Subject: New hand truck for our delivery fleet

Hello,

We run parcel and building-supply depots and need a two-wheeled hand truck for our vans. We would take about 4,000 a year and want to pay no more than 70 euros each.

Most loads are sacks, boxes and drums of up to 200 kg. Drivers overload trucks now and then, and these shouldn't come back bent. We also deliver light, bulky cartons, 500 mm deep and up to 60 kg, which fall off our present trucks. For those, the support under the load must reach at least 450 mm ahead of the frame.

Tipping is what hurts people's backs. Somebody who weighs 60 kg should be able to tip such a carton with a pull of no more than 200 N at the handles.

Between jobs the truck stands in a van, in a space 550 mm deep and 1,250 mm high. Some drivers lay it on its back, and then it must lie steadily on its tyres and handles. It has to pass through 600 mm gangways and weigh no more than 18 kg, as one person lifts it in.

Our depots stock pneumatic wheels 3.00-4: 260 mm across, 85 mm wide, with a greased roller hub 75 mm long for a 20 mm axle, good for 200 kg each. The truck must take them as they are, and we want to change them with ordinary hand tools.

It will be left in the rain, and in parked vans that reach 60 °C. Drivers wear gloves and knock their knuckles on door frames.

Regards,
Fleet purchasing

# The design

**What has to fold, and why**

Two demands pull against each other: 450 mm of support ahead of the frame, and a van space 550 mm deep. The wheels are given. With the axle 180 mm behind the uprights' axes, the tyres reach back to 310. A fixed plate that reaches 450 ahead of the uprights' fronts makes the truck 310 + 15 + 450 = 775 mm deep. So I use a short fixed toe plate for the heavy loads and a light tubular extension that folds down over it for cartons. Folded up, the extension stands between the uprights.

For overloads I add a quarter to the 200 kg and design for 250 kg, or 2,450 N, on the toe plate. The extension gets 80 kg, or 785 N, at its middle.

**Tipping with the foot**

The carton's centre is 250 mm ahead of the uprights' fronts, which is 445 mm ahead of the axle. Its 589 N gives 262 N m, and the truck itself adds about 20. The hands are 965 mm above the axle, so the pull would be 292 N. Longer handles would have to stand 282 / 200 = 1.41 m above the axle, and the truck would be too tall for the van.

The user's weight has to help. A fixed step is the simple answer, but the truck must lie on its tyres and handles, which keeps a step at axle height within about 120 mm of the axle. A 60 kg user then takes off 70 N m, and 219 N remain. That isn't enough.

So the step pivots. A tubular hoop is hinged behind the toe plate and held up by springs. The foot swings it back 39 degrees, until its legs lie on the axle and its tread is 256 mm behind it. Now 589 N takes off 151 N m, and the pull falls to about 136 N.

I design the hoop for 800 N. Each leg bends over the axle with 400 × 256 = 102 N m, which gives 216 MPa in a 19 × 2.5 tube. With a 1.2 wall it would be 364 MPa, above the 355 at which S355 yields. Raised, the tread clears the floor by about 8 mm when the truck lies on its back, so the hoop can hardly reach further.

Two torsion springs lift the hoop. Wire of 3.2 mm in 11.6 coils of 17 mm gives 1.7 N m per radian. Preloaded by 90 degrees, less 8 for play, the pair holds roughly 4.7 N m against the hoop's own 2.6.

**A frame of steel tube**

Aluminium would be lighter, but steel tube stays inside 18 kg and is cheaper to buy and weld, so the price decides for S355. Arch, back bars, extension and hoop share one tube diameter, 19 mm, in walls of 1.2 and 2.5.

The uprights are 30 × 1.5. A 200 kg stack whose centre is 100 mm ahead of them needs about 600 N at the handles without the foot. At 300 N each and 260 mm above the arch's joint, that gives 86 MPa. They bend back 45 degrees at the top, so that the handles are nearly level when the truck is tipped by 40.

One tube forms the arch between the uprights and both stays down to the axle. The stays lean inward as they descend, because straight ones would run into the tyres. Short struts, 22 × 2, join the axle to the toe plate and close the triangle on each side.

Two back bars support drums. They have the thick wall: I estimate 240 MPa when a 250 kg drum rests only on the folded extension at 40 degrees, and a 1.2 wall would have about 405.

The axle is a solid 20 mm bright bar. With 250 kg, the truck and an 80 kg user, each wheel carries 174 kg, or 1,705 N, 73 mm outside the struts' centres. That is 159 MPa. A 20 × 2 tube would have 268, and a kerb that doubles the load would bend it.

**The plate and its folding extension**

The toe plate is 5 mm sheet, 420 wide, and reaches 141 mm ahead of the uprights' fronts. With the load spread evenly, 2,450 N × 70.5 mm over a section of 1,750 mm³ gives 99 MPa. Just ahead of each upright I estimate a peak of 290. At 4 mm that peak would pass yield.

Its rear edge is folded up 54 mm. This flange stiffens the heel and takes the welds of struts and back bars. The bend has an inside radius of 9.5, so the hinge tube lies in it.

Lowered, the extension lies on the plate and reaches 495 mm ahead of the uprights' fronts. Under load the plate's front edge is the fulcrum: 785 × 262.5 / 161.4 = 1,277 N press there, and the hinge tube lifts with 492 N. Two spring-steel clips hold it down.

The same clips press the tube into the corner, and that friction keeps the extension up. A latch would be surer but adds pieces and work, so the price aim decides for friction. A jolt could still drop the extension on a foot, so a spring clip on a back bar must hold its bow as well. Each clip's two M5 screws end in a tapped flat bar behind the flange, which is also the hoop's stop. One piece does two jobs.

**Making it 4,000 times a year**

The plate is laser cut and folded once, with a relief at each end of the bend, so that the uprights stand against the flange and drain. The bent tubes go through a CNC bender, which asks for generous radii and straights to clamp. The tops of the back bars and the ends of the extension's bow and bars are pressed flat, so they meet a round tube without notching. Struts and stays are notched for the axle. Clips, lugs and collars are stamped.

The welded frame and extension are powder coated against rain. Hoop and stops are zinc plated, as feet and steel rub on them.

The grips are moulded in polypropylene, with a flat guard behind and below the knuckles and 48 mm for gloved fingers. Their seat is 0.5 mm tight over the coated tube. I buy the wheels, clevis pins, washers, screws and split pins.

**Order of assembly**

Uprights, lugs and struts are welded to the plate, then axle, arch, back bars and collars. The extension is welded separately. After coating, it is laid in the plate's corner and clipped to the stops. The hoop follows: on each side a washer, the slack spring, the pin and its split pin, and then the spring's long leg snaps into the back bar. Wheels go on between washers, with a split pin outside. On each side the grip is pressed on last.

**Check against the request**

- 200 kg: met by calculation on smooth ground, but not as drawn over a kerb that doubles the load. At 250 kg the estimated peaks are 290 MPa in the plate and 240 in the back bars, to be tested. A 250 kg drum lowered to 60 degrees brings the bars to about 330 and the flange under them to 350, which leaves almost nothing. Above about 300 kg the plate yields locally. A kerb that doubles the load at 40 degrees is worse: it brings the bars to 2 × 240 = 480 and the flange to 2 × 350 × sin 40° / sin 60° = 520. The plate must therefore be of S600MC, which leaves 600 / 520 = 1.15 for a little more money, and the back bars of 25 × 2 tube. Its section of 770 mm³ instead of 475 brings them to 480 × 475 / 770 = 296 MPa, which leaves 355 / 296 = 1.20. Fatigue of the welds isn't in these sums, and stronger steel hardly helps there; it must be worked out before release.
- Cartons: met, with 495 mm of reach and 80 kg at the middle of the extension. Not far above that the plate as drawn would yield beside the uprights, and S600MC bears only 600 / 355 = 1.69 times as much, so the extension needs its own load label.
- Tipping: met only for cartons at least about 470 mm high, by calculation. The start takes 136 N with the user's whole weight on the tread, or 200 N with about 60 % of it. At 32 degrees the tread reaches the floor and stops helping. A carton 500 mm high then has its centre 301 mm ahead of the axle, which gives 177 N m, and the truck still adds about 10. That takes 194 N; a carton lower than about 470 takes more than 200. A full 200 kg stack still needs about 460 N. The uprights must grow by 100 mm, to 1,236 overall: 200 N × 1.065 m then tips cartons down to about 340 high. Does the fleet carry lower ones? And can a second person help with full stacks, which would still need 417 N?
- Van space: met, 466 deep and 1,136 high. The longer uprights make it 1,236, which leaves 14 mm.
- On its back: met as drawn, with 8 mm under the hoop; tyres that are low on air take some of that.
- Gangway: met, 520 over the axle. With guards outside the hands it is 566, which leaves 17 mm a side.
- Mass: met at about 16 kg (frame 10.4, extension 1.4, hoop 1.1, wheels 2.6, rest 0.7). I aimed for 15; the solid axle and thick back bars cost the difference. The longer uprights and larger bars add about 0.4, which stays under 18.
- Wheels: met. They fit as stocked, carry 174 of their 200 kg, and come off with pliers. End play is 1.5 mm as drawn, and tolerances will give some more.
- Rain: the steel is coated or plated outside, except where the greased rollers run on the axle; to be tested.
- Heat: the grips stay about 0.3 mm tight even at 70 °C. Creep will loosen them in time; to be tested. A grip that slides off lets its driver fall, so each must also be riveted to its upright.
- Gloves: 48 mm of room under the sleeve and about 104 along it. Whether the drivers' thickest gloves fit is to be tried; if they don't, the grip and its guard must be longer.
- Knuckles: guarded behind and below. At the side only the axle's ends, about 29 mm further out than the grips' sleeves, keep them off a door frame; to be tested. Gloved fingers need 48, so the guard must also run up outside the hand, which makes the truck 520 + 2 × (48 + 4 - 29) = 566 wide. Whether it then keeps a blow off them is to be tested too.
- Friction of the extension's hinge: to be tested.
- 70 euros: not costed, which must be done for 4,000 a year before release. Plain steel tube, one common diameter, bright bar used as delivered and the double-duty stops serve it; the changes asked for above add to it.

**Loose grips, bare knuckles and strained backs**

The model that follows has none of the changes asked for above yet, the extension's load label included. All of them hold up its release: without the stronger plate and bars an overloaded truck could come back bent, and for want of any other a driver could be hurt.

design.py (build123d, millimetres) builds the pieces and their assembly, and ends with product, the parts list, where each made piece names the folder of its shop programs.

FILE: design.py
"""Tubular sack truck for 250 kg, with a folding nose extension and a foot hoop that helps to tip it."""
from copy import deepcopy
from itertools import pairwise
from math import asin, atan2, cos, degrees, hypot, pi, radians, sin, sqrt, tan

from build123d import *


# Standard parts
CLIP_SCREW = dict(d=5, length=16, head=8.5, height=5, socket=4)  # ISO 4762
PIVOT_WASHER, AXLE_WASHER = dict(bore=13, d=24, t=2.5), dict(bore=21, d=37, t=3)  # ISO 7089
SPLIT_PIN_HOLE, SPLIT_PIN_PLAY = 4, 0.3  # ISO 1234

# Tubes
POST_D, STRUT_D, TUBE_D = 30, 22, 19
WALL, LIGHT_WALL, HEAVY_WALL, STRUT_WALL = 1.5, 1.2, 2.5, 2
FLAT_L, FLAT_RUN = 1, 1.2 * TUBE_D  # an end pressed shut, so short that its welds cover the thin part
VENT_D, VENT_AT = 4, 40  # in the back of a tube that is shut at both ends
ROOT_GAP = 0.25  # in welds that meet at a slant

# Toe plate; y = 0 on the uprights' axes
PLATE_W, PLATE_T, PLATE_CORNER, TOE_Y = 420, 5, 25, -156
HEEL_Y, FLANGE_H = POST_D / 2, 54
HEEL_R = 9.5  # as tight as S355 of this thickness bends, and the hinge tube still lies in it
RELIEF_X, RELIEF_Y, RELIEF_R = 178, HEEL_Y - HEEL_R, 2  # the bend ends here, so that the uprights stand against the flange and drain
BACK_Y = HEEL_Y + PLATE_T

# Uprights
POST_X, KNEE_Z, KNEE_R = 193, 975, 90
HANDLE_LEAN, HANDLE_SPLAY, HANDLE_L = 45, 7.5, 200

# Axle and struts
TYRE_D, TYRE_W, WHEEL_X = 260, 85, 210  # tyre 3.00-4
AXLE_D, AXLE_Y, AXLE_Z = 20, 180, TYRE_D / 2
AXLE_L, AXLE_CHAMFER = 520, 1  # bright bar h9, for hubs 20 x 75
STRUT_X = 137
STRUT_Z = 20  # its foot on the flange; a slit at the heel's bend stays open as vent and drain
STRUT_SHORT, STAY_SHORT = 6.7, 5.5  # notched ends stop short of the axle's centre
STRUT_L = hypot(AXLE_Z - STRUT_Z, AXLE_Y - BACK_Y)
STRUT_RISE = degrees(asin((AXLE_Z - STRUT_Z) / STRUT_L))

# Arch, whose shoulders touch the uprights and whose legs are the rear stays
CROWN_Y, CROWN_Z, CROWN_R, CROWN_ARC = 2.6, 891, 650, 7.5
SHOULDER_X, SHOULDER_R, STAY_SPLAY = 175, 3 * TUBE_D, 3.1
ARCH_H = hypot(AXLE_Y - CROWN_Y, CROWN_Z - AXLE_Z)
ARCH_AT = Pos(0, AXLE_Y, AXLE_Z) * Rot(X=90 + degrees(asin((AXLE_Y - CROWN_Y) / ARCH_H)))

# Back bars, from the flange to the arch
BACK_BAR_X = 63
BACK_BAR_LAP, BACK_BAR_TRIM = 20, 2  # lap behind the flange, stock for the slanted top
CROWN_SLOPE = degrees(asin(BACK_BAR_X / CROWN_R))
BACK_BAR_FOOT = Vector(0, BACK_Y + TUBE_D / 2, FLANGE_H)
BACK_BAR_WAY = (ARCH_AT * Pos(Y=ARCH_H - CROWN_R * (1 - cos(radians(CROWN_SLOPE))))).position - BACK_BAR_FOOT
BACK_BAR_L = BACK_BAR_WAY.length - TUBE_D / 2 - ROOT_GAP + BACK_BAR_LAP
BACK_LEAN = degrees(atan2(-BACK_BAR_WAY.Y, BACK_BAR_WAY.Z))

# Nose extension; stowed, its top lies on the back bars
NOSE_W, NOSE_L, NOSE_BAR_X = 350, 525, 45  # the hinge tube ends clear of the welds round the uprights' feet
BOW_FOOT_X, BOW_TOP_X, BOW_R, BOW_H = 160, 167, 45, NOSE_L - TUBE_D
HINGE_R = TUBE_D / 2 + 0.1  # over the powder coat
HINGE_Y, HINGE_Z = HEEL_Y - HINGE_R, PLATE_T + HINGE_R
NOSE_LEAN = BACK_LEAN - degrees(asin((BACK_BAR_FOOT.Y + (FLANGE_H - HINGE_Z) * tan(radians(BACK_LEAN)) - HINGE_Y - 2 * HINGE_R) / BOW_H))

# Hinge clips
CLIP_X, CLIP_W, CLIP_T = 108, 60, 1.5
CLIP_R, CLIP_ANGLE, CLIP_LIP = 9, 70, 2
CLIP_FREE = 10  # degrees by which the lip is sprung onto the hinge tube
SCREW_PITCH, SCREW_Z, SCREW_HOLE = 36, 45, 5.5  # for M5
SCREW_XS = [side * CLIP_X + k * SCREW_PITCH / 2 for side in (-1, 1) for k in (-1, 1)]

# Foot hoop and its pivots; raised, its legs lie on the stops
HOOP_X, HOOP_R, HOOP_SHIN, HOOP_ARM = 111, 70, 168, 292
HOOP_CRANK, HOOP_TAIL = 51, 12  # as far back as still clears the floor when the truck lies on its grips
STOP_L, STOP_H, STOP_T = 48, 12, 8
PIVOT_Y, PIVOT_Z, PIVOT_HOLE = BACK_Y + STOP_T + TUBE_D / 2, 20, 12.2
LUG_T, LUG_R, LUG_HOLE = 4, 12.5, 12.5
PIN_D, PIN_L, PIN_CHAMFER, HEAD_D, HEAD_H = 12, 80, 1, 20, 4  # clevis pin ISO 2341 B
PIN_HOLE, PIN_HOLE_AT = 3.2, 52  # its split pin and washer lie between lug and leg
PIVOT_PLAY = 1.8  # a side, for the scatter of bending and welding
LUG_X = HOOP_X - TUBE_D / 2 - PIVOT_PLAY - PIVOT_WASHER["t"] - PIN_HOLE - LUG_T
PIN_X = LUG_X + LUG_T + PIN_HOLE / 2 - PIN_HOLE_AT

# Return springs; their ends lie about the pivot, x backward and y up
WIRE_D, COIL_R, COIL_PITCH, COILS = 3.2, 8.5, 3.5, 12
SPRING_X = LUG_X - 2
SPRING_PRELOAD = 90  # degrees; less 8 for play, the pair holds 4.7 N m against the hoop's 2.6 at the worst tilt
HOOK_L, FOOT_L, HOOK_R = 26, 14, 6.5
HOOK_UP, FOOT_UP, HOOK_HOLE = 22, 50, 4  # holes in the hoop's leg, over the pivot, and in the back bar, over its end
HOOK_AT = Vector((WIRE_D - HOOK_HOLE) / 2, HOOK_UP)
FOOT_AT = Vector(BACK_BAR_FOOT.Y - PIVOT_Y, FLANGE_H - PIVOT_Z) + Vector((HOOK_HOLE - WIRE_D) / 2, FOOT_UP - BACK_BAR_LAP).rotate(Axis.Z, BACK_LEAN)

# Grip; x runs along the tube from the mouth, and the guard hangs toward -y
GRIP_D, SLEEVE_L, MOUTH_L, GRIP_EDGE, GRIP_LIP = 36, 125, 32, 11, 1.5
CAP_R = 40  # the sleeve's flat top curves down over its closed end, to the guard
CAP_X, CAP_Y = SLEEVE_L - CAP_R, GRIP_D / 2 - CAP_R
GUARD_W, GUARD_END = 38, -23  # a flat strip, a little wider than the sleeve, that ends square beyond the mouth
GUARD_SHOULDER, GUARD_CORNER, GUARD_EDGE = 2.5, 1, 0.5
GUARD_ROLL = 2.5  # degrees by which each guard is turned outward about its tube
GUARD_T, GUARD_Y, GUARD_R, GRIP_DRAFT = 4, -73, 48, 1  # leaves 48 under the sleeve for gloved fingers
TIE_W, TIE_TOP, TIE_FOOT = 22, 11, -14  # closes the guard to a D behind the tube
WEB_T, WEB_H, WEB_R, WEB_EDGE = 2.5, 5, 15, 1
GRIP_BORE, GRIP_DEPTH = POST_D - 0.35, 92  # 0.5 tight over the powder coat, and still 0.3 at 70 C
BORE_SEAT, BORE_DRAFT, BORE_END = 15, 0.5, 28.5
BORE_RIBS, RIB_T, RIB_START, RIB_BORE = 6, 1.5, 20, GRIP_BORE + 0.05

# Wheel, bought complete; z runs outward along the axle from the middle of the tyre
TREAD_R, TREAD_DEPTH, TREAD_GROOVE = 62, 2, 1.5
TREAD_COUNT, TREAD_ROWS, TREAD_ROW = 36, 3, 9.5  # blocks round the tyre, rows to each side, degrees between rows
TREAD_ARC = TREAD_ROWS * TREAD_ROW
SIDE_RIB_D = 2.5  # a raised ring round each sidewall
CASING_T, BEAD_T, BULGE_R, INNER_TUBE_T = 4, 6, 93, 1.2
SEAT_R, RIM_W = 101.6 / 2, 56  # rim for a 4 inch tyre
RIM_T, RIM_BEND, RIM_R, LIP_W = 1.2, 4.5, 63, 6  # the lip is rolled away from the tyre
CONE_H, CONE_R, DISC_R, WELL_H = 14, 28, 37, 14  # each half is dished, and welded to the hub and to the other
VALVE_R, VALVE_L, VALVE_D, VALVE_HOLE = 36, 40, 7.7, 11.5  # valve TR13 with thread 8V1
HUB_D, HUB_BORE, HUB_L, ROLLER_BORE = 32, 29, 75, 20.3

# Axle ends: collar, washer, hub, washer, split pin
COLLAR_D, COLLAR_T, COLLAR_HOLE = 34, 3, AXLE_D + 0.2
END_PLAY = 1.5
COLLAR_X = WHEEL_X - HUB_L / 2 - AXLE_WASHER["t"]
SPLIT_PIN_X = WHEEL_X + HUB_L / 2 + AXLE_WASHER["t"] + END_PLAY + (SPLIT_PIN_HOLE - SPLIT_PIN_PLAY) / 2


def ring(bore, d, t):
    with BuildPart() as part:
        with BuildSketch():
            Circle(d / 2)
            Circle(bore / 2, mode=Mode.SUBTRACT)
        extrude(amount=t)
    return part.part


def bent_tube(path, d=TUBE_D, wall=WALL):
    with BuildPart() as tube:
        with BuildSketch(Plane(path @ 0, z_dir=path % 0)):
            Circle(d / 2)
            Circle(d / 2 - wall, mode=Mode.SUBTRACT)
        sweep(path=path)
    return tube.part


def divided_disc(d, plane, angles):
    """A round section to blend from, divided at these angles into an arc for each edge of the other section."""
    return Face(Wire([Edge.make_circle(d / 2, plane, start, end) for start, end in pairwise((*angles, angles[0] + 360))]))


def flat_end(wall, flat):
    """Shut from z = 0 to flat, and round again FLAT_RUN further on."""
    width = pi * (TUBE_D - wall) / 2 + wall
    with BuildPart() as end:
        for inset, mode in ((0, Mode.ADD), (2 * wall, Mode.SUBTRACT)):
            with BuildSketch(Plane.XY.offset(flat), mode=Mode.PRIVATE) as shut:
                SlotOverall(width - inset, max(2 * wall - inset, 0.1), rotation=90)
            loft([shut.sketch, divided_disc(TUBE_D - inset, Plane.XY.offset(flat + FLAT_RUN), (8, 172, 188, 352))], ruled=True, mode=mode)
        with BuildSketch():
            SlotOverall(width, 2 * wall, rotation=90)
        extrude(amount=flat)
    return end.part


def vent(path):
    with BuildPart() as drill, Locations(path @ (VENT_AT / path.length)):
        Cylinder(VENT_D / 2, TUBE_D, align=(Align.CENTER, Align.CENTER, Align.MAX))
    return drill.part


def flattened_tube(path, wall, ends, flat=FLAT_L):
    """A tube in the xy plane whose ends (0 the start, 1 the end) are pressed flat in that plane."""
    share = (flat + FLAT_RUN) / path.length
    with BuildPart() as tube:
        add(bent_tube(path.trim(share * (0 in ends), 1 - share * (1 in ends)), wall=wall))
        with Locations(*[Plane(path @ end, x_dir=(0, 0, 1), z_dir=(path % end) * (1 - 2 * end)) for end in ends]):
            add(flat_end(wall, flat))
        if len(ends) == 2:
            add(vent(path), mode=Mode.SUBTRACT)
    return tube.part


def bar_path(length):
    return Wire([Edge.make_line((0, 0, 0), (0, length, 0))])


def make_toe_plate():
    with BuildPart() as plate:
        with BuildSketch(Plane.YZ) as section:
            Polygon((TOE_Y, 0), (BACK_Y, 0), (BACK_Y, FLANGE_H), (HEEL_Y, FLANGE_H), (HEEL_Y, PLATE_T), (TOE_Y, PLATE_T), align=None)
            fillet(section.vertices().sort_by_distance((BACK_Y, 0))[0], HEEL_R + PLATE_T)
            fillet(section.vertices().sort_by_distance((HEEL_Y, PLATE_T))[0], HEEL_R)
        extrude(amount=PLATE_W / 2, both=True)
        fillet(plate.edges().filter_by(Axis.Z).group_by(Axis.Y)[0], PLATE_CORNER)
        for x, height in ((RELIEF_X, PLATE_T + HEEL_R), (POST_X, FLANGE_H)):  # the flange ends on the uprights' backs
            with BuildSketch():
                with Locations((x, RELIEF_Y)):
                    RectangleRounded(PLATE_W, FLANGE_H, RELIEF_R, align=Align.MIN)
                mirror(about=Plane.YZ)
            extrude(amount=height, mode=Mode.SUBTRACT)
        fillet(plate.edges().filter_by(Axis.Z).filter_by_position(Axis.Y, 0, HEEL_Y).sort_by_distance((0, 0))[-2:], RELIEF_R)
        with Locations(Plane.XZ), Locations([(x, SCREW_Z) for x in SCREW_XS]):
            Hole(SCREW_HOLE / 2)
    return plate.part


def upright_path():
    """In its own plane, x backward and y up from the toe plate."""
    knee = Vector(0, KNEE_Z - PLATE_T)
    with BuildLine() as path:
        FilletPolyline((0, 0), knee, knee + Vector(0, HANDLE_L).rotate(Axis.Z, -HANDLE_LEAN), radius=KNEE_R)
    return path.wire()


def make_upright():
    return bent_tube(upright_path(), POST_D)


def arch_path():
    """In its own plane, with the axle on the x axis."""
    straight = (SHOULDER_X - SHOULDER_R - (CROWN_R - SHOULDER_R) * sin(radians(CROWN_ARC))) / cos(radians(CROWN_ARC))
    with BuildLine() as path:
        crown = CenterArc((0, ARCH_H - CROWN_R), CROWN_R, 90 - CROWN_ARC, 2 * CROWN_ARC)
        flank = PolarLine(crown @ 1, straight, direction=crown % 1)
        shoulder = JernArc(flank @ 1, flank % 1, SHOULDER_R, 90 + STAY_SPLAY - CROWN_ARC)
        stay = PolarLine(shoulder @ 1, (shoulder @ 1).Y / cos(radians(STAY_SPLAY)) - STAY_SHORT, direction=shoulder % 1)
        mirror([flank, shoulder, stay], Plane.YZ)
    return path.wire()


def make_arch():
    with BuildPart() as arch:
        add(bent_tube(arch_path(), wall=LIGHT_WALL))
        add(vent(arch_path()), mode=Mode.SUBTRACT)
        with Locations(Plane.YZ):
            Hole(AXLE_D / 2)
    return arch.part


def make_back_bar():
    with BuildPart() as bar:
        add(flattened_tube(bar_path(BACK_BAR_L + BACK_BAR_TRIM), HEAVY_WALL, [1], FLAT_L + BACK_BAR_TRIM))
        split(bisect_by=Plane((0, BACK_BAR_L, 0), z_dir=Vector(0, 1).rotate(Axis.Z, -CROWN_SLOPE)), keep=Keep.BOTTOM)
        with Locations(Plane.YZ), Locations((FOOT_UP, 0)):
            Cylinder(HOOK_HOLE / 2, TUBE_D, align=(Align.CENTER, Align.CENTER, Align.MAX), mode=Mode.SUBTRACT)
    return bar.part


def make_strut():
    """Along x: mitred for the flange, notched for the axle."""
    with BuildPart() as strut:
        with Locations(Plane.YZ.offset(-STRUT_D)):
            add(ring(STRUT_D - 2 * STRUT_WALL, STRUT_D, STRUT_D + STRUT_L - STRUT_SHORT))
        split(bisect_by=Plane.YZ.rotated((0, 0, -STRUT_RISE)))
        with Locations((STRUT_L, 0)):
            Hole(AXLE_D / 2)
    return strut.part


def make_axle():
    with BuildPart() as axle:
        Cylinder(AXLE_D / 2, AXLE_L)
        chamfer(axle.edges().filter_by(GeomType.CIRCLE), AXLE_CHAMFER)
        with Locations(Plane.YZ), Locations((0, -SPLIT_PIN_X), (0, SPLIT_PIN_X)):
            Hole(SPLIT_PIN_HOLE / 2)
    return axle.part


def make_axle_collar():
    return ring(COLLAR_HOLE, COLLAR_D, COLLAR_T)


def make_hinge_tube():
    return ring(TUBE_D - 2 * LIGHT_WALL, TUBE_D, NOSE_W)


def bow_path():
    """In its own plane, with the hinge on the x axis."""
    foot = TUBE_D / 2 + ROOT_GAP
    with BuildLine() as path:
        FilletPolyline((-BOW_FOOT_X, foot), (-BOW_TOP_X, BOW_H), (BOW_TOP_X, BOW_H), (BOW_FOOT_X, foot), radius=BOW_R)
    return path.wire()


def make_extension_bow():
    return flattened_tube(bow_path(), LIGHT_WALL, [0, 1])


def make_extension_bar():
    return flattened_tube(bar_path(BOW_H - TUBE_D), LIGHT_WALL, [0, 1])


def clip_corners():
    """The clip's inner face as (y, z) from the hinge: top edge, the corners of its two bends, end of the lip."""
    half = tan(radians(CLIP_ANGLE / 2))
    return [(HINGE_R, FLANGE_H - HINGE_Z), (HINGE_R, HINGE_R / half), (-HINGE_R, HINGE_R * half), (-HINGE_R, -CLIP_LIP)]


def make_hinge_clip():
    with BuildPart() as clip:
        with BuildSketch(Plane.YZ):
            with BuildLine():
                FilletPolyline(clip_corners(), radius=[CLIP_R + CLIP_T, HINGE_R])
                offset(amount=CLIP_T, side=Side.RIGHT)
            make_face()
        extrude(amount=CLIP_W / 2, both=True)
        with Locations(Plane.XZ), Locations((0, SCREW_Z - HINGE_Z)), GridLocations(SCREW_PITCH, 0, 2, 1):
            Hole(SCREW_HOLE / 2)
    return clip.part


def hoop_path():
    """The pivot is the x axis."""
    leg = [(0, -HOOP_TAIL), (0, HOOP_SHIN), (HOOP_ARM * sin(radians(HOOP_CRANK)), HOOP_SHIN + HOOP_ARM * cos(radians(HOOP_CRANK)))]
    with BuildLine() as path:
        FilletPolyline([(-HOOP_X, *p) for p in leg] + [(HOOP_X, *p) for p in leg[::-1]], radius=HOOP_R)
    return path.wire()


def hoop_swing():
    """Degrees from the stops until the hoop's legs lie on the axle."""
    back, up = AXLE_Y - PIVOT_Y, AXLE_Z - PIVOT_Z
    clear = HOOP_SHIN * sin(radians(HOOP_CRANK)) - (AXLE_D + TUBE_D) / 2
    return degrees(atan2(back, up) + asin(clear / hypot(back, up))) - HOOP_CRANK


def make_foot_hoop():
    with BuildPart() as hoop:
        add(bent_tube(hoop_path(), wall=HEAVY_WALL))
        with Locations(Plane.YZ):
            Hole(PIVOT_HOLE / 2)
            with Locations((0, HOOK_UP)):
                Cylinder(HOOK_HOLE / 2, 2 * HOOP_X, mode=Mode.SUBTRACT)
    return hoop.part


def make_hoop_stop():
    """A flat bar behind the flange, which is also the nut for a clip's two screws."""
    with BuildPart() as stop:
        Box(STOP_L, STOP_H, STOP_T)
        with GridLocations(SCREW_PITCH, 0, 2, 1):
            Hole(CLIP_SCREW["d"] / 2)
    return stop.part


def make_pivot_lug():
    with BuildPart() as lug:
        with BuildSketch():
            Circle(LUG_R)
            Rectangle(PIVOT_Y - BACK_Y, 2 * LUG_R, align=(Align.MAX, Align.CENTER))
        extrude(amount=LUG_T / 2, both=True)
        Hole(LUG_HOLE / 2)
    return lug.part


def make_pivot_pin():
    """The spring sits between its head, at z = 0, and the lug."""
    with BuildPart() as pin:
        Cylinder(HEAD_D / 2, HEAD_H, align=(Align.CENTER, Align.CENTER, Align.MAX))
        Cylinder(PIN_D / 2, PIN_L, align=(Align.CENTER, Align.CENTER, Align.MIN))
        circles = pin.edges().filter_by(GeomType.CIRCLE).sort_by(Axis.Z)
        chamfer([circles[0], circles[-1]], PIN_CHAMFER)
        with Locations(Plane.XZ), Locations((0, PIN_HOLE_AT)):
            Hole(PIN_HOLE / 2)
    return pin.part


def spring_leg(end, way):
    """The angle at which a leg leaves the coil for that end, and its length."""
    length = sqrt(end.length**2 - COIL_R**2)
    return degrees(atan2(end.Y, end.X) + way * atan2(length, COIL_R)) % 360, length


def make_left_spring():
    """Wound right-handed along z from the hook, so that treading on the hoop winds it tighter."""
    (start, hook_leg), (end, foot_leg) = spring_leg(HOOK_AT, 1), spring_leg(FOOT_AT, -1)
    height = COIL_PITCH * (COILS + (end - start) / 360)
    with BuildPart() as spring:
        for angle, z, leg, tip in ((start, 0, -hook_leg, -HOOK_L), (end, height, foot_leg, -FOOT_L)):
            with BuildLine(Rot(Z=angle) * Pos(COIL_R, 0, z) * Location(Plane.YZ)) as path:
                FilletPolyline((0, 0), (leg, 0), (leg, tip), radius=HOOK_R)
            with BuildSketch(Plane(path.wire() @ 0, z_dir=path.wire() % 0)):
                Circle(WIRE_D / 2)
            sweep(path=path.wire())
        with BuildSketch(Plane.XZ), Locations((COIL_R, height / 2)):
            Rectangle(WIRE_D + 0.02, height + WIRE_D + 0.02)
        revolve()
    return spring.part


def make_right_spring():
    return make_left_spring().mirror(Plane.XY)


def grip_cap(depth, inset=0):
    """A quarter turn of the sleeve's flat top, that deep, drafted from the middle and rounded at its edges."""
    half = GRIP_D / 2 - inset
    lean = half * tan(radians(GRIP_DRAFT))
    with BuildPart() as cap:
        with BuildSketch(Plane.YZ.offset(CAP_X)) as section:
            Polygon((half, 0), (half - lean, half), (-GRIP_D, half), (-GRIP_D, -half), (half - lean, -half), align=None)
            fillet(section.vertices().group_by(Axis.X)[1], GRIP_EDGE - inset)
            with Locations((half - depth, 0)):
                Polygon((0, 0), (2 * lean, GRIP_D), (-2 * GRIP_D, GRIP_D), (-2 * GRIP_D, -GRIP_D), (2 * lean, -GRIP_D), align=None, mode=Mode.SUBTRACT)
            chamfer(section.vertices().group_by(Axis.X)[1], GRIP_LIP)
        revolve(axis=Axis((CAP_X, CAP_Y, 0), (0, 0, -1)), revolution_arc=90)
    return cap.part

def flat_strip(path, width):
    """A square-ended strip along that centre line, drafted from the middle, with its corners and edges broken."""
    edge = GUARD_T / 2 - width / 2 * tan(radians(GRIP_DRAFT))
    with BuildPart() as strip:
        with BuildSketch(Plane(path @ 0, x_dir=(0, 0, 1), z_dir=path % 0)):
            Polygon((0, -GUARD_T / 2), (width / 2, -edge), (width / 2, edge), (0, GUARD_T / 2), align=None)
        sweep(path=path)
        chamfer(strip.edges().group_by(Axis.Z)[-1].sort_by_distance(path @ 0)[0], GUARD_SHOULDER)
        fillet(strip.edges().group_by(Axis.Z)[-1].sort_by_distance(path @ 1)[0], GUARD_CORNER)
        fillet(strip.edges().group_by(Axis.Z)[-1].sort_by(SortBy.LENGTH)[-2:], GUARD_EDGE)
        mirror(about=Plane.XY)
    return strip.part


def grip_bore():
    """A hollow in the cap, a straight seat for the tube's end, and a taper up to the mouth, in which crush ribs centre the tube."""
    seat = Plane.YZ.offset(GRIP_DEPTH - BORE_SEAT)
    with BuildPart() as bore:
        add(grip_cap(POST_D, (GRIP_D - POST_D) / 2))
        with BuildSketch(Plane.YZ.offset(GRIP_DEPTH)):
            Circle(BORE_END / 2)
        extrude(amount=CAP_R, taper=GRIP_DRAFT, mode=Mode.INTERSECT)
        with BuildSketch(seat):
            Circle(POST_D / 2)
        extrude(amount=BORE_SEAT - GRIP_DEPTH, taper=-BORE_DRAFT)
        with BuildSketch(Plane.YZ.offset(RIB_START)), PolarLocations((RIB_BORE + RIB_T) / 2, BORE_RIBS, 180 / BORE_RIBS):
            Circle(RIB_T / 2)
        extrude(amount=GRIP_DEPTH - BORE_SEAT, mode=Mode.SUBTRACT)
        with BuildSketch(seat):
            Circle(GRIP_BORE / 2)
        extrude(amount=BORE_SEAT)
    return bore.part


def knuckle_guard():
    """A flat strip that leaves the cap, runs back under the knuckles and ends square; a narrow tie closes the D, and a web stiffens both."""
    top, back = (GRIP_D - GUARD_T) / 2, SLEEVE_L - GUARD_T / 2
    with BuildLine() as strip:
        FilletPolyline((back, CAP_Y), (back, GUARD_Y), (GUARD_END, GUARD_Y), radius=GUARD_R)
    with BuildLine() as loop:
        tie = Line((TIE_TOP, 0), (TIE_FOOT, GUARD_Y))
        FilletPolyline(tie @ 1, (back, GUARD_Y), (back, top), (TIE_TOP, top), radius=[GUARD_R, CAP_R - GUARD_T / 2])
        Line((TIE_TOP, top), tie @ 0)
    with BuildPart() as guard:
        with BuildSketch() as web:
            make_face(loop.edges())
            offset(amount=-GUARD_T / 2 - WEB_H, mode=Mode.SUBTRACT)
            fillet(web.vertices().sort_by(Axis.X)[1], WEB_R)
        extrude(amount=WEB_T / 2, both=True)
        fillet(guard.edges().filter_by(Plane.XY), WEB_EDGE)
        add([flat_strip(strip.wire(), GUARD_W), flat_strip(tie, TIE_W)])
    return guard.part


def make_grip():
    """A smooth sleeve for the hand, whose top flattens toward its closed end, with the guard under it."""
    with BuildPart() as grip:
        add(grip_cap(GRIP_D + GRIP_LIP))
        with BuildSketch(Plane.YZ.offset(CAP_X)):
            SlotCenterPoint((GRIP_D, 0), (0, 0), GRIP_D)
        extrude(amount=SLEEVE_L, mode=Mode.INTERSECT)
        sleeve = divided_disc(GRIP_D, Plane.YZ.offset(MOUTH_L), (0, 25, 65, 90, 270, 295, 335))
        loft([sleeve, grip.faces().sort_by(Axis.X)[0]])
        extrude(sleeve, MOUTH_L, dir=(-1, 0, 0))
        fillet(grip.edges().group_by(Axis.X)[0], GRIP_LIP)
        add(grip_cap(GUARD_T))
        add(knuckle_guard())
        fillet(grip.edges().filter_by(lambda edge: abs(abs(edge.center().Z) - WEB_T / 2) < 0.01), WEB_EDGE)  # the web's roots
        add(grip_bore(), mode=Mode.SUBTRACT)
    return grip.part


def rim_corners():
    """The face of a rim half that is turned to the tyre, as (r, z) from the hub to the lip."""
    return [(HUB_BORE / 2, CONE_H), (CONE_R, 0), (DISC_R, 0), (SEAT_R, WELL_H), (SEAT_R, RIM_W / 2), (RIM_R, RIM_W / 2), (RIM_R, RIM_W / 2 + LIP_W)]


def valve_seat():
    """The middle of the well's sloping wall, z toward the open side."""
    return Plane((0, (DISC_R + SEAT_R) / 2, WELL_H / 2), z_dir=(0, -WELL_H, SEAT_R - DISC_R))


def make_rim():
    with BuildPart() as rim:
        with BuildSketch(Plane.XZ):
            with BuildLine():
                FilletPolyline(rim_corners(), radius=RIM_BEND)
                offset(amount=RIM_T, side=Side.LEFT)
            make_face()
            mirror(about=Plane.XZ)
        revolve()
        Cylinder(HUB_D / 2, HUB_L)
        Hole(HUB_BORE / 2)
        with Locations(valve_seat()):
            Hole(VALVE_HOLE / 2, 2 * RIM_T)
    return rim.part


def make_roller_bearing():
    return ring(ROLLER_BORE, HUB_BORE, HUB_L)


def tread_point(angle, depth=0):
    """(r, z) at that angle across the tread and that depth under it."""
    return Vector(TYRE_D / 2 - TREAD_R, 0) + Vector(TREAD_R - depth, 0).rotate(Axis.Z, angle)


def tyre_room():
    """The section that the inner tube fills, between tyre and rim."""
    bead, depth = RIM_W / 2 - BEAD_T, TREAD_DEPTH + CASING_T
    with BuildSketch() as room:
        with BuildLine():
            Polyline((DISC_R + 1, 0), (SEAT_R, WELL_H - 1), (SEAT_R, bead), (RIM_R - RIM_BEND, bead))
            ThreePointArc((RIM_R - RIM_BEND, bead), (BULGE_R, TYRE_W / 2 - CASING_T), tread_point(TREAD_ARC, depth))
            RadiusArc(tread_point(TREAD_ARC, depth), tread_point(0, depth), TREAD_R - depth)
            mirror(about=Plane.XZ)
        make_face()
    return room.sketch


def tread_blocks():
    """One pitch of the diamond tread."""
    with BuildPart() as blocks:
        for row in range(-TREAD_ROWS, TREAD_ROWS + 1):
            at = tread_point(row * TREAD_ROW)
            across, along = TREAD_R * radians(TREAD_ROW), pi * at.X / TREAD_COUNT
            with BuildSketch(Rot(Z=row % 2 * 180 / TREAD_COUNT) * Pos(at.X, 0, at.Y) * Rot(Y=90 - row * TREAD_ROW)):
                Polygon((across, 0), (0, along), (-across, 0), (0, -along))
                offset(amount=-TREAD_GROOVE / 2)
            extrude(amount=2 * TREAD_DEPTH, both=True)
        with BuildSketch(Plane.YZ):
            with BuildLine():
                crown = ThreePointArc([tread_point(k * (TREAD_ARC - degrees(TREAD_GROOVE / TREAD_R))) for k in (-1, 0, 1)])
                Polyline(crown @ 1, tread_point(0, TREAD_R), crown @ 0)
            make_face()
        revolve(mode=Mode.INTERSECT)
    return blocks.part


def make_tyre():
    shoulder, blocks = tread_point(TREAD_ARC + TREAD_ROW / 2), tread_blocks()
    with BuildPart() as tyre:
        with BuildSketch(Plane.XZ):
            with BuildLine():
                bead = FilletPolyline((SEAT_R, 0), *rim_corners()[4:6], radius=RIM_BEND)
                ThreePointArc(bead @ 1, (BULGE_R, TYRE_W / 2), shoulder)
                Polyline(shoulder, tread_point(TREAD_ARC), tread_point(TREAD_ARC, TREAD_DEPTH))
                mirror(about=Plane.XZ)
                ThreePointArc([tread_point(k * TREAD_ARC, TREAD_DEPTH) for k in (-1, 0, 1)])
            make_face()
            with Locations((BULGE_R, 0)), GridLocations(0, TYRE_W - SIDE_RIB_D / 4, 1, 2):
                Circle(SIDE_RIB_D / 2)
            add(tyre_room(), mode=Mode.SUBTRACT)
        revolve()
        add([deepcopy(blocks).move(place) for place in PolarLocations(0, TREAD_COUNT)])
    return tyre.part


def make_inner_tube():
    root, cap = valve_seat().offset(-2 * INNER_TUBE_T), (0, VALVE_R, VALVE_L)
    with BuildPart() as tube:
        with BuildSketch(Plane.XZ):
            add(tyre_room())
        revolve()
        with BuildLine() as valve:
            FilletPolyline(root.origin, root.offset((VALVE_R - root.origin.Y) / root.z_dir.Y).origin, cap, radius=VALVE_D)
        with BuildSketch(root):
            Circle(VALVE_D / 2)
        sweep(path=valve.wire())
        fillet(tube.faces().sort_by_distance(cap)[0].edges(), VALVE_D / 5)
        with BuildSketch(root):
            Circle(VALVE_HOLE / 2)
        extrude(amount=VALVE_D)
        with BuildSketch(Plane.XZ):
            add(tyre_room())
            offset(amount=-INNER_TUBE_T)
        revolve(mode=Mode.SUBTRACT)
    return tube.part


def make_split_pin(hole=SPLIT_PIN_HOLE, shaft=AXLE_D):
    """Along x through the shaft, with its legs spread."""
    d = hole - SPLIT_PIN_PLAY
    half = (shaft + d) / 2
    with BuildPart() as pin:
        with BuildLine() as leg:
            FilletPolyline((-half, 0), (half, 0), (half + hole, hole), radius=d)
        with BuildSketch(Plane.YZ.offset(-half)):
            Circle(d / 2)
            split(bisect_by=Plane.YZ)
        sweep(path=leg.wire())
        mirror(about=Plane.XZ)
        with Locations((-half - d / 2, 0, -0.4 * d)):
            add(ring(0.8 * d, 2 * d, 0.8 * d))
    return pin.part


def make_screw(d, length, head, height, socket):
    with BuildPart() as screw:
        Cylinder(d / 2, length, align=(Align.CENTER, Align.CENTER, Align.MAX))
        with BuildSketch():
            Circle(head / 2)
            RegularPolygon(socket / 2, 6, major_radius=False, mode=Mode.SUBTRACT)
        extrude(amount=height)
    return screw.part


if __name__ == "__main__":
    SIDES = (-1, 1)  # left, right
    nose = Pos(0, HINGE_Y, HINGE_Z) * Rot(X=90 + NOSE_LEAN)
    back = Pos(BACK_BAR_FOOT) * Rot(X=90 + BACK_LEAN)
    pivot = Pos(0, PIVOT_Y, PIVOT_Z)
    side_view = Location(Plane.YZ)
    posts = [Pos(side * POST_X, 0, PLATE_T) * Rot(Z=-side * HANDLE_SPLAY) * side_view for side in SIDES]
    handles = [post * Pos(upright_path() @ 1) * Rot(Z=90 - HANDLE_LEAN) for post in posts]
    screws = [Pos(x, HEEL_Y, SCREW_Z) * Rot(X=-90) for x in SCREW_XS]  # z backward
    pins = [pivot * Rot(Y=90 * side) * Pos(Z=PIN_X) for side in SIDES]  # z outward
    springs = [pivot * side_view * Pos(Z=side * SPRING_X) for side in SIDES]
    axle_ends = [Pos(0, AXLE_Y, AXLE_Z) * Rot(Y=90 * side) for side in SIDES]  # z outward
    wheels = [end * Pos(Z=WHEEL_X) for end in axle_ends]
    grip, tyre = make_grip(), make_tyre()
    assembly = Compound(children=[
        Location() * make_toe_plate(),  # Toe plate-1
        *[post * make_upright() for post in posts],  # Upright
        ARCH_AT * make_arch(),  # Arch-1
        *[back * Rot(Y=90 - 90 * side) * Pos(BACK_BAR_X, -BACK_BAR_LAP) * make_back_bar() for side in SIDES],  # Back bar
        *[Pos(side * STRUT_X, BACK_Y, STRUT_Z) * side_view * Rot(Z=STRUT_RISE) * make_strut() for side in SIDES],  # Strut
        axle_ends[1] * make_axle(),  # Axle-1
        *[end * Pos(Z=COLLAR_X - COLLAR_T) * make_axle_collar() for end in axle_ends],  # Axle collar
        *[handle * Pos(X=-GRIP_DEPTH) * Rot(X=-side * GUARD_ROLL) * grip for side, handle in zip(SIDES, handles)],  # Grip
        nose * Rot(Y=90) * Pos(Z=-NOSE_W / 2) * make_hinge_tube(),  # Hinge tube-1
        nose * make_extension_bow(),  # Extension bow-1
        *[nose * Pos(side * NOSE_BAR_X, TUBE_D / 2) * make_extension_bar() for side in SIDES],  # Extension bar
        *[Pos(side * CLIP_X, HINGE_Y, HINGE_Z) * make_hinge_clip() for side in SIDES],  # Hinge clip
        *[at * Pos(Z=-CLIP_T) * Rot(X=180) * make_screw(**CLIP_SCREW) for at in screws],  # Clip screw
        *[Pos(side * CLIP_X, BACK_Y + STOP_T / 2, SCREW_Z) * Rot(X=90) * make_hoop_stop() for side in SIDES],  # Hoop stop
        pivot * make_foot_hoop(),  # Foot hoop-1
        *[pivot * side_view * Pos(Z=side * (LUG_X + LUG_T / 2)) * make_pivot_lug() for side in SIDES],  # Pivot lug
        *[at * make_pivot_pin() for at in pins],  # Pivot pin
        *[at * Pos(Z=PIN_HOLE_AT + (PIN_HOLE + PIVOT_PLAY) / 2) * ring(**PIVOT_WASHER) for at in pins],  # Pivot washer
        *[at * Pos(Z=PIN_HOLE_AT) * Rot(Z=-90) * make_split_pin(PIN_HOLE, PIN_D) for at in pins],  # Pivot split pin
        springs[0] * make_left_spring(),  # Left spring-1
        springs[1] * make_right_spring(),  # Right spring-1
        *[wheel * tyre for wheel in wheels],  # Tyre
        *[wheel * make_inner_tube() for wheel in wheels],  # Inner tube
        *[wheel * make_rim() for wheel in wheels],  # Rim
        *[wheel * Pos(Z=-HUB_L / 2) * make_roller_bearing() for wheel in wheels],  # Roller bearing
        *[end * Pos(Z=z) * ring(**AXLE_WASHER) for end in axle_ends for z in (COLLAR_X, WHEEL_X + (HUB_L + END_PLAY) / 2)],  # Axle washer
        *[end * Pos(Z=SPLIT_PIN_X) * Rot(Z=90 - 90 * side) * make_split_pin() for side, end in zip(SIDES, axle_ends)],  # Split pin
    ])

    UP, BACK, FRONT, LEFT, RIGHT = (0, 0, 1), (0, 1, 0), (0, -1, 0), (-1, 0, 0), (1, 0, 0)
    NOSE_DOWN, HOOP_DOWN = round(90 - NOSE_LEAN, 1), round(hoop_swing(), 1)
    TIPPED, LAID_DOWN = 40, 96.7  # degrees at which a usual load balances, and at which the grips reach the floor
    RATED, NOSE_RATED = 2450, 785  # newtons on the toe plate, and on the middle of the lowered extension
    NOSE_PRESS = round(NOSE_RATED * NOSE_L / 2 / (HINGE_Y - TOE_Y))
    SPRINGS = ("Left spring-1", "Right spring-1")
    WHEEL = "pneumatic wheel 3.00-4, 4-ply, 200 kg, steel rim, greased roller hub 20 x 75"
    WHEEL_PARTS = ("Rim", "Roller bearing", "Tyre", "Inner tube")

    def copies(name, count=2):
        return [f"{name}-{k + 1}" for k in range(count)]

    def made(names, material, finish):
        return {name: {"folder": name.lower().replace(" ", "_"), "material": material, "finish": finish} for name in names}

    def put(names, way, travel):
        return {"put": names, "from": way, "travel": travel}

    def side_steps(n, out, inward):
        """The hoop's pivot, the wheel and the grip of one side."""
        return [
            put([f"Pivot washer-{n}"], BACK, 40),
            # the spring goes in slack; once the pin is in, 40 N swings its long leg up until it snaps into the back bar
            {"put": [SPRINGS[n - 1]], "path": [Vector(inward) * 13, Vector(BACK) * 50]},
            {"put": [f"Pivot pin-{n}"], "path": [Vector(inward) * (PIN_L - 1.5), Vector(BACK) * 50]},
            put([f"Pivot split pin-{n}"], BACK, 40),
            put([f"Axle washer-{2 * n - 1}"], out, 100),
            put([f"{name}-{n}" for name in WHEEL_PARTS], out, 110),
            put([f"Axle washer-{2 * n}"], out, 20),
            put([f"Split pin-{n}"], UP, 40),
            put([f"Grip-{n}"], handles[n - 1].x_axis.direction, GRIP_DEPTH + 10),
        ]

    mig_welds = {
        "Toe plate-1": copies("Upright") + copies("Strut") + copies("Back bar") + copies("Pivot lug"),  # the uprights round their feet and up the flange's ends
        "Arch-1": copies("Upright") + copies("Back bar"),
        "Axle-1": ["Arch-1"] + copies("Strut") + copies("Axle collar"),
        "Hinge tube-1": ["Extension bow-1"] + copies("Extension bar"),
        "Extension bow-1": copies("Extension bar"),
    }
    product = {
        "name": "Sack truck with folding nose extension and tipping hoop",
        "yearly": 4000,
        "pieces": {
            **made(["Toe plate", "Upright", "Arch", "Back bar", "Strut", "Axle", "Axle collar", "Pivot lug",
                    "Hinge tube", "Extension bow", "Extension bar"], "structural steel S355", "#eebd16 paint"),
            **made(["Foot hoop", "Hoop stop"], "structural steel S355", "zinc steel"),
            **made(["Hinge clip", "Left spring", "Right spring"], "spring steel", "zinc steel"),
            **made(["Grip"], "PP", "black plastic"),
            "Tyre": {"bought": WHEEL, "material": "rubber NR", "finish": "black rubber", "grams": 600},
            "Inner tube": {"bought": WHEEL, "material": "rubber", "finish": "black rubber", "grams": 130},  # butyl
            "Rim": {"bought": WHEEL, "material": "mild steel S235", "finish": "red paint"},
            "Roller bearing": {"bought": WHEEL, "material": "bearing steel 100Cr6", "finish": "black plastic", "grams": 80},
            "Axle washer": {"bought": "ISO7089 M20"},
            "Split pin": {"bought": "split pin ISO 1234 4x28", "material": "mild steel S235", "finish": "zinc steel", "set": True},
            "Clip screw": {"bought": "ISO4762 M5x16", "finish": "zinc steel"},  # with a locking patch
            "Pivot pin": {"bought": f"clevis pin ISO 2341 B {PIN_D}x{PIN_L}x{PIN_HOLE}x{PIN_HOLE_AT}", "material": "free-cutting steel 11SMnPb30", "finish": "zinc steel"},
            "Pivot washer": {"bought": "ISO7089 M12"},
            "Pivot split pin": {"bought": "split pin ISO 1234 3.2x20", "material": "mild steel S235", "finish": "zinc steel", "set": True},
        },
        "bodies": {
            "frame": ["Toe plate-1"],
            "extension": ["Hinge tube-1", "Extension bow-1", *copies("Extension bar")],
            "hoop": ["Foot hoop-1"],
            **{f"wheel {n}": [f"{name}-{n}" for name in WHEEL_PARTS] for n in (1, 2)},
        },
        "joins": [
            *[[piece, base, "weld"] for base, pieces in mig_welds.items() for piece in pieces],  # MIG fillets, whose beads are not drawn
            *[[f"Grip-{n}", f"Upright-{n}", "press"] for n in (1, 2)],
        ],
        "joints": [
            {"name": "extension", "type": "hinge", "on": "frame", "moves": "extension", "at": nose.position, "axis": RIGHT,
             "range": [0, NOSE_DOWN], "holds_by": ["Hinge clip-1", "Hinge tube-1"]},  # both clips press the tube against the flange
            {"name": "pedal", "type": "hinge", "on": "frame", "moves": "hoop", "at": pivot.position, "axis": LEFT, "range": [0, HOOP_DOWN]},
            *[{"name": f"wheel {n}", "type": "hinge", "on": "frame", "moves": f"wheel {n}", "at": wheels[n - 1].position, "axis": RIGHT} for n in (1, 2)],
        ],
        "stops": [  # each acts on both sides, and the extension's bars lie on the toe plate too
            {"joint": "extension", "at": 0, "between": ["Extension bow-1", "Back bar-1"]},
            {"joint": "extension", "at": NOSE_DOWN, "between": ["Extension bow-1", "Toe plate-1"]},
            {"joint": "pedal", "at": 0, "between": ["Foot hoop-1", "Hoop stop-1"]},
            {"joint": "pedal", "at": HOOP_DOWN, "between": ["Foot hoop-1", "Axle-1"]},
        ],
        "springs": [
            {"copy": name, "from": ["frame", (at * Pos(FOOT_AT.X, FOOT_AT.Y, side * (FOOT_L - COILS * COIL_PITCH))).position],
             "to": ["hoop", (at * Pos(HOOK_AT.X, HOOK_AT.Y, side * HOOK_L)).position]}
            for name, at, side in zip(SPRINGS, springs, SIDES)
        ],
        "rolls": {"along": FRONT, "wheels": [[f"wheel {n}", f"Tyre-{n}"] for n in (1, 2)]},  # either way and round corners, but only while tipped
        "rocks": {"axis": LEFT, "centre": (0, AXLE_Y, AXLE_Z), "range": [0, LAID_DOWN]},  # it stands on its toe plate, and is tipped and held by hand
        "order": [  # each weldment is coated before anything is fitted to it
            {"put": ["Toe plate-1"]},
            put(copies("Upright"), UP, 60),
            put(copies("Pivot lug"), BACK, 30),
            put(copies("Strut"), BACK, 40),
            put(["Axle-1"], (0, AXLE_Y - BACK_Y, AXLE_Z - STRUT_Z), 30),
            put(["Arch-1"], UP, 30),
            put(copies("Back bar"), BACK, 40),
            put(["Axle collar-1"], LEFT, 110),
            put(["Axle collar-2"], RIGHT, 110),
            {"group": "extension", "steps": [{"put": ["Hinge tube-1"]}, put(copies("Extension bar"), UP, 20), put(["Extension bow-1"], UP, 20)]},
            put(["@extension"], FRONT, 60),
            put(copies("Hinge clip"), FRONT, 40),
            put(copies("Hoop stop"), UP, 25),
            put(copies("Clip screw", len(screws)), FRONT, 40),
            put(["Foot hoop-1"], (0, 1, 3), 60),
            *side_steps(1, LEFT, RIGHT),
            *side_steps(2, RIGHT, LEFT),
        ],
        "show": [
            {"move": {"extension": NOSE_DOWN}, "seconds": 1.3},
            {"move": {"pedal": HOOP_DOWN}, "seconds": 0.7},
            {"move": {"rock": TIPPED / 2}, "seconds": 0.8},
            {"move": {"pedal": 0, "rock": TIPPED}, "seconds": 0.7},
            {"move": {"roll": 500}, "seconds": 1.8},
            {"move": {"rock": 0}, "seconds": 1},
        ],
        "carries": [{"on": ["Toe plate-1"], "newtons": RATED}],  # in use the plate is off the floor, and wheels and hands carry
        "spec": {"size": [520, None, 1120], "grams": 15000, "loads": [
            {"joint": "pedal", "newtons": 800},  # the user's whole weight
            {"on": "Toe plate-1", "newtons": NOSE_PRESS, "way": (0, 0, -1), "at": (0, TOE_Y, PLATE_T)},  # the loaded extension levers on the plate's edge
            {"on": "Hinge tube-1", "newtons": NOSE_PRESS - NOSE_RATED, "way": UP, "at": nose.position},  # and lifts its hinge
        ]},
    }
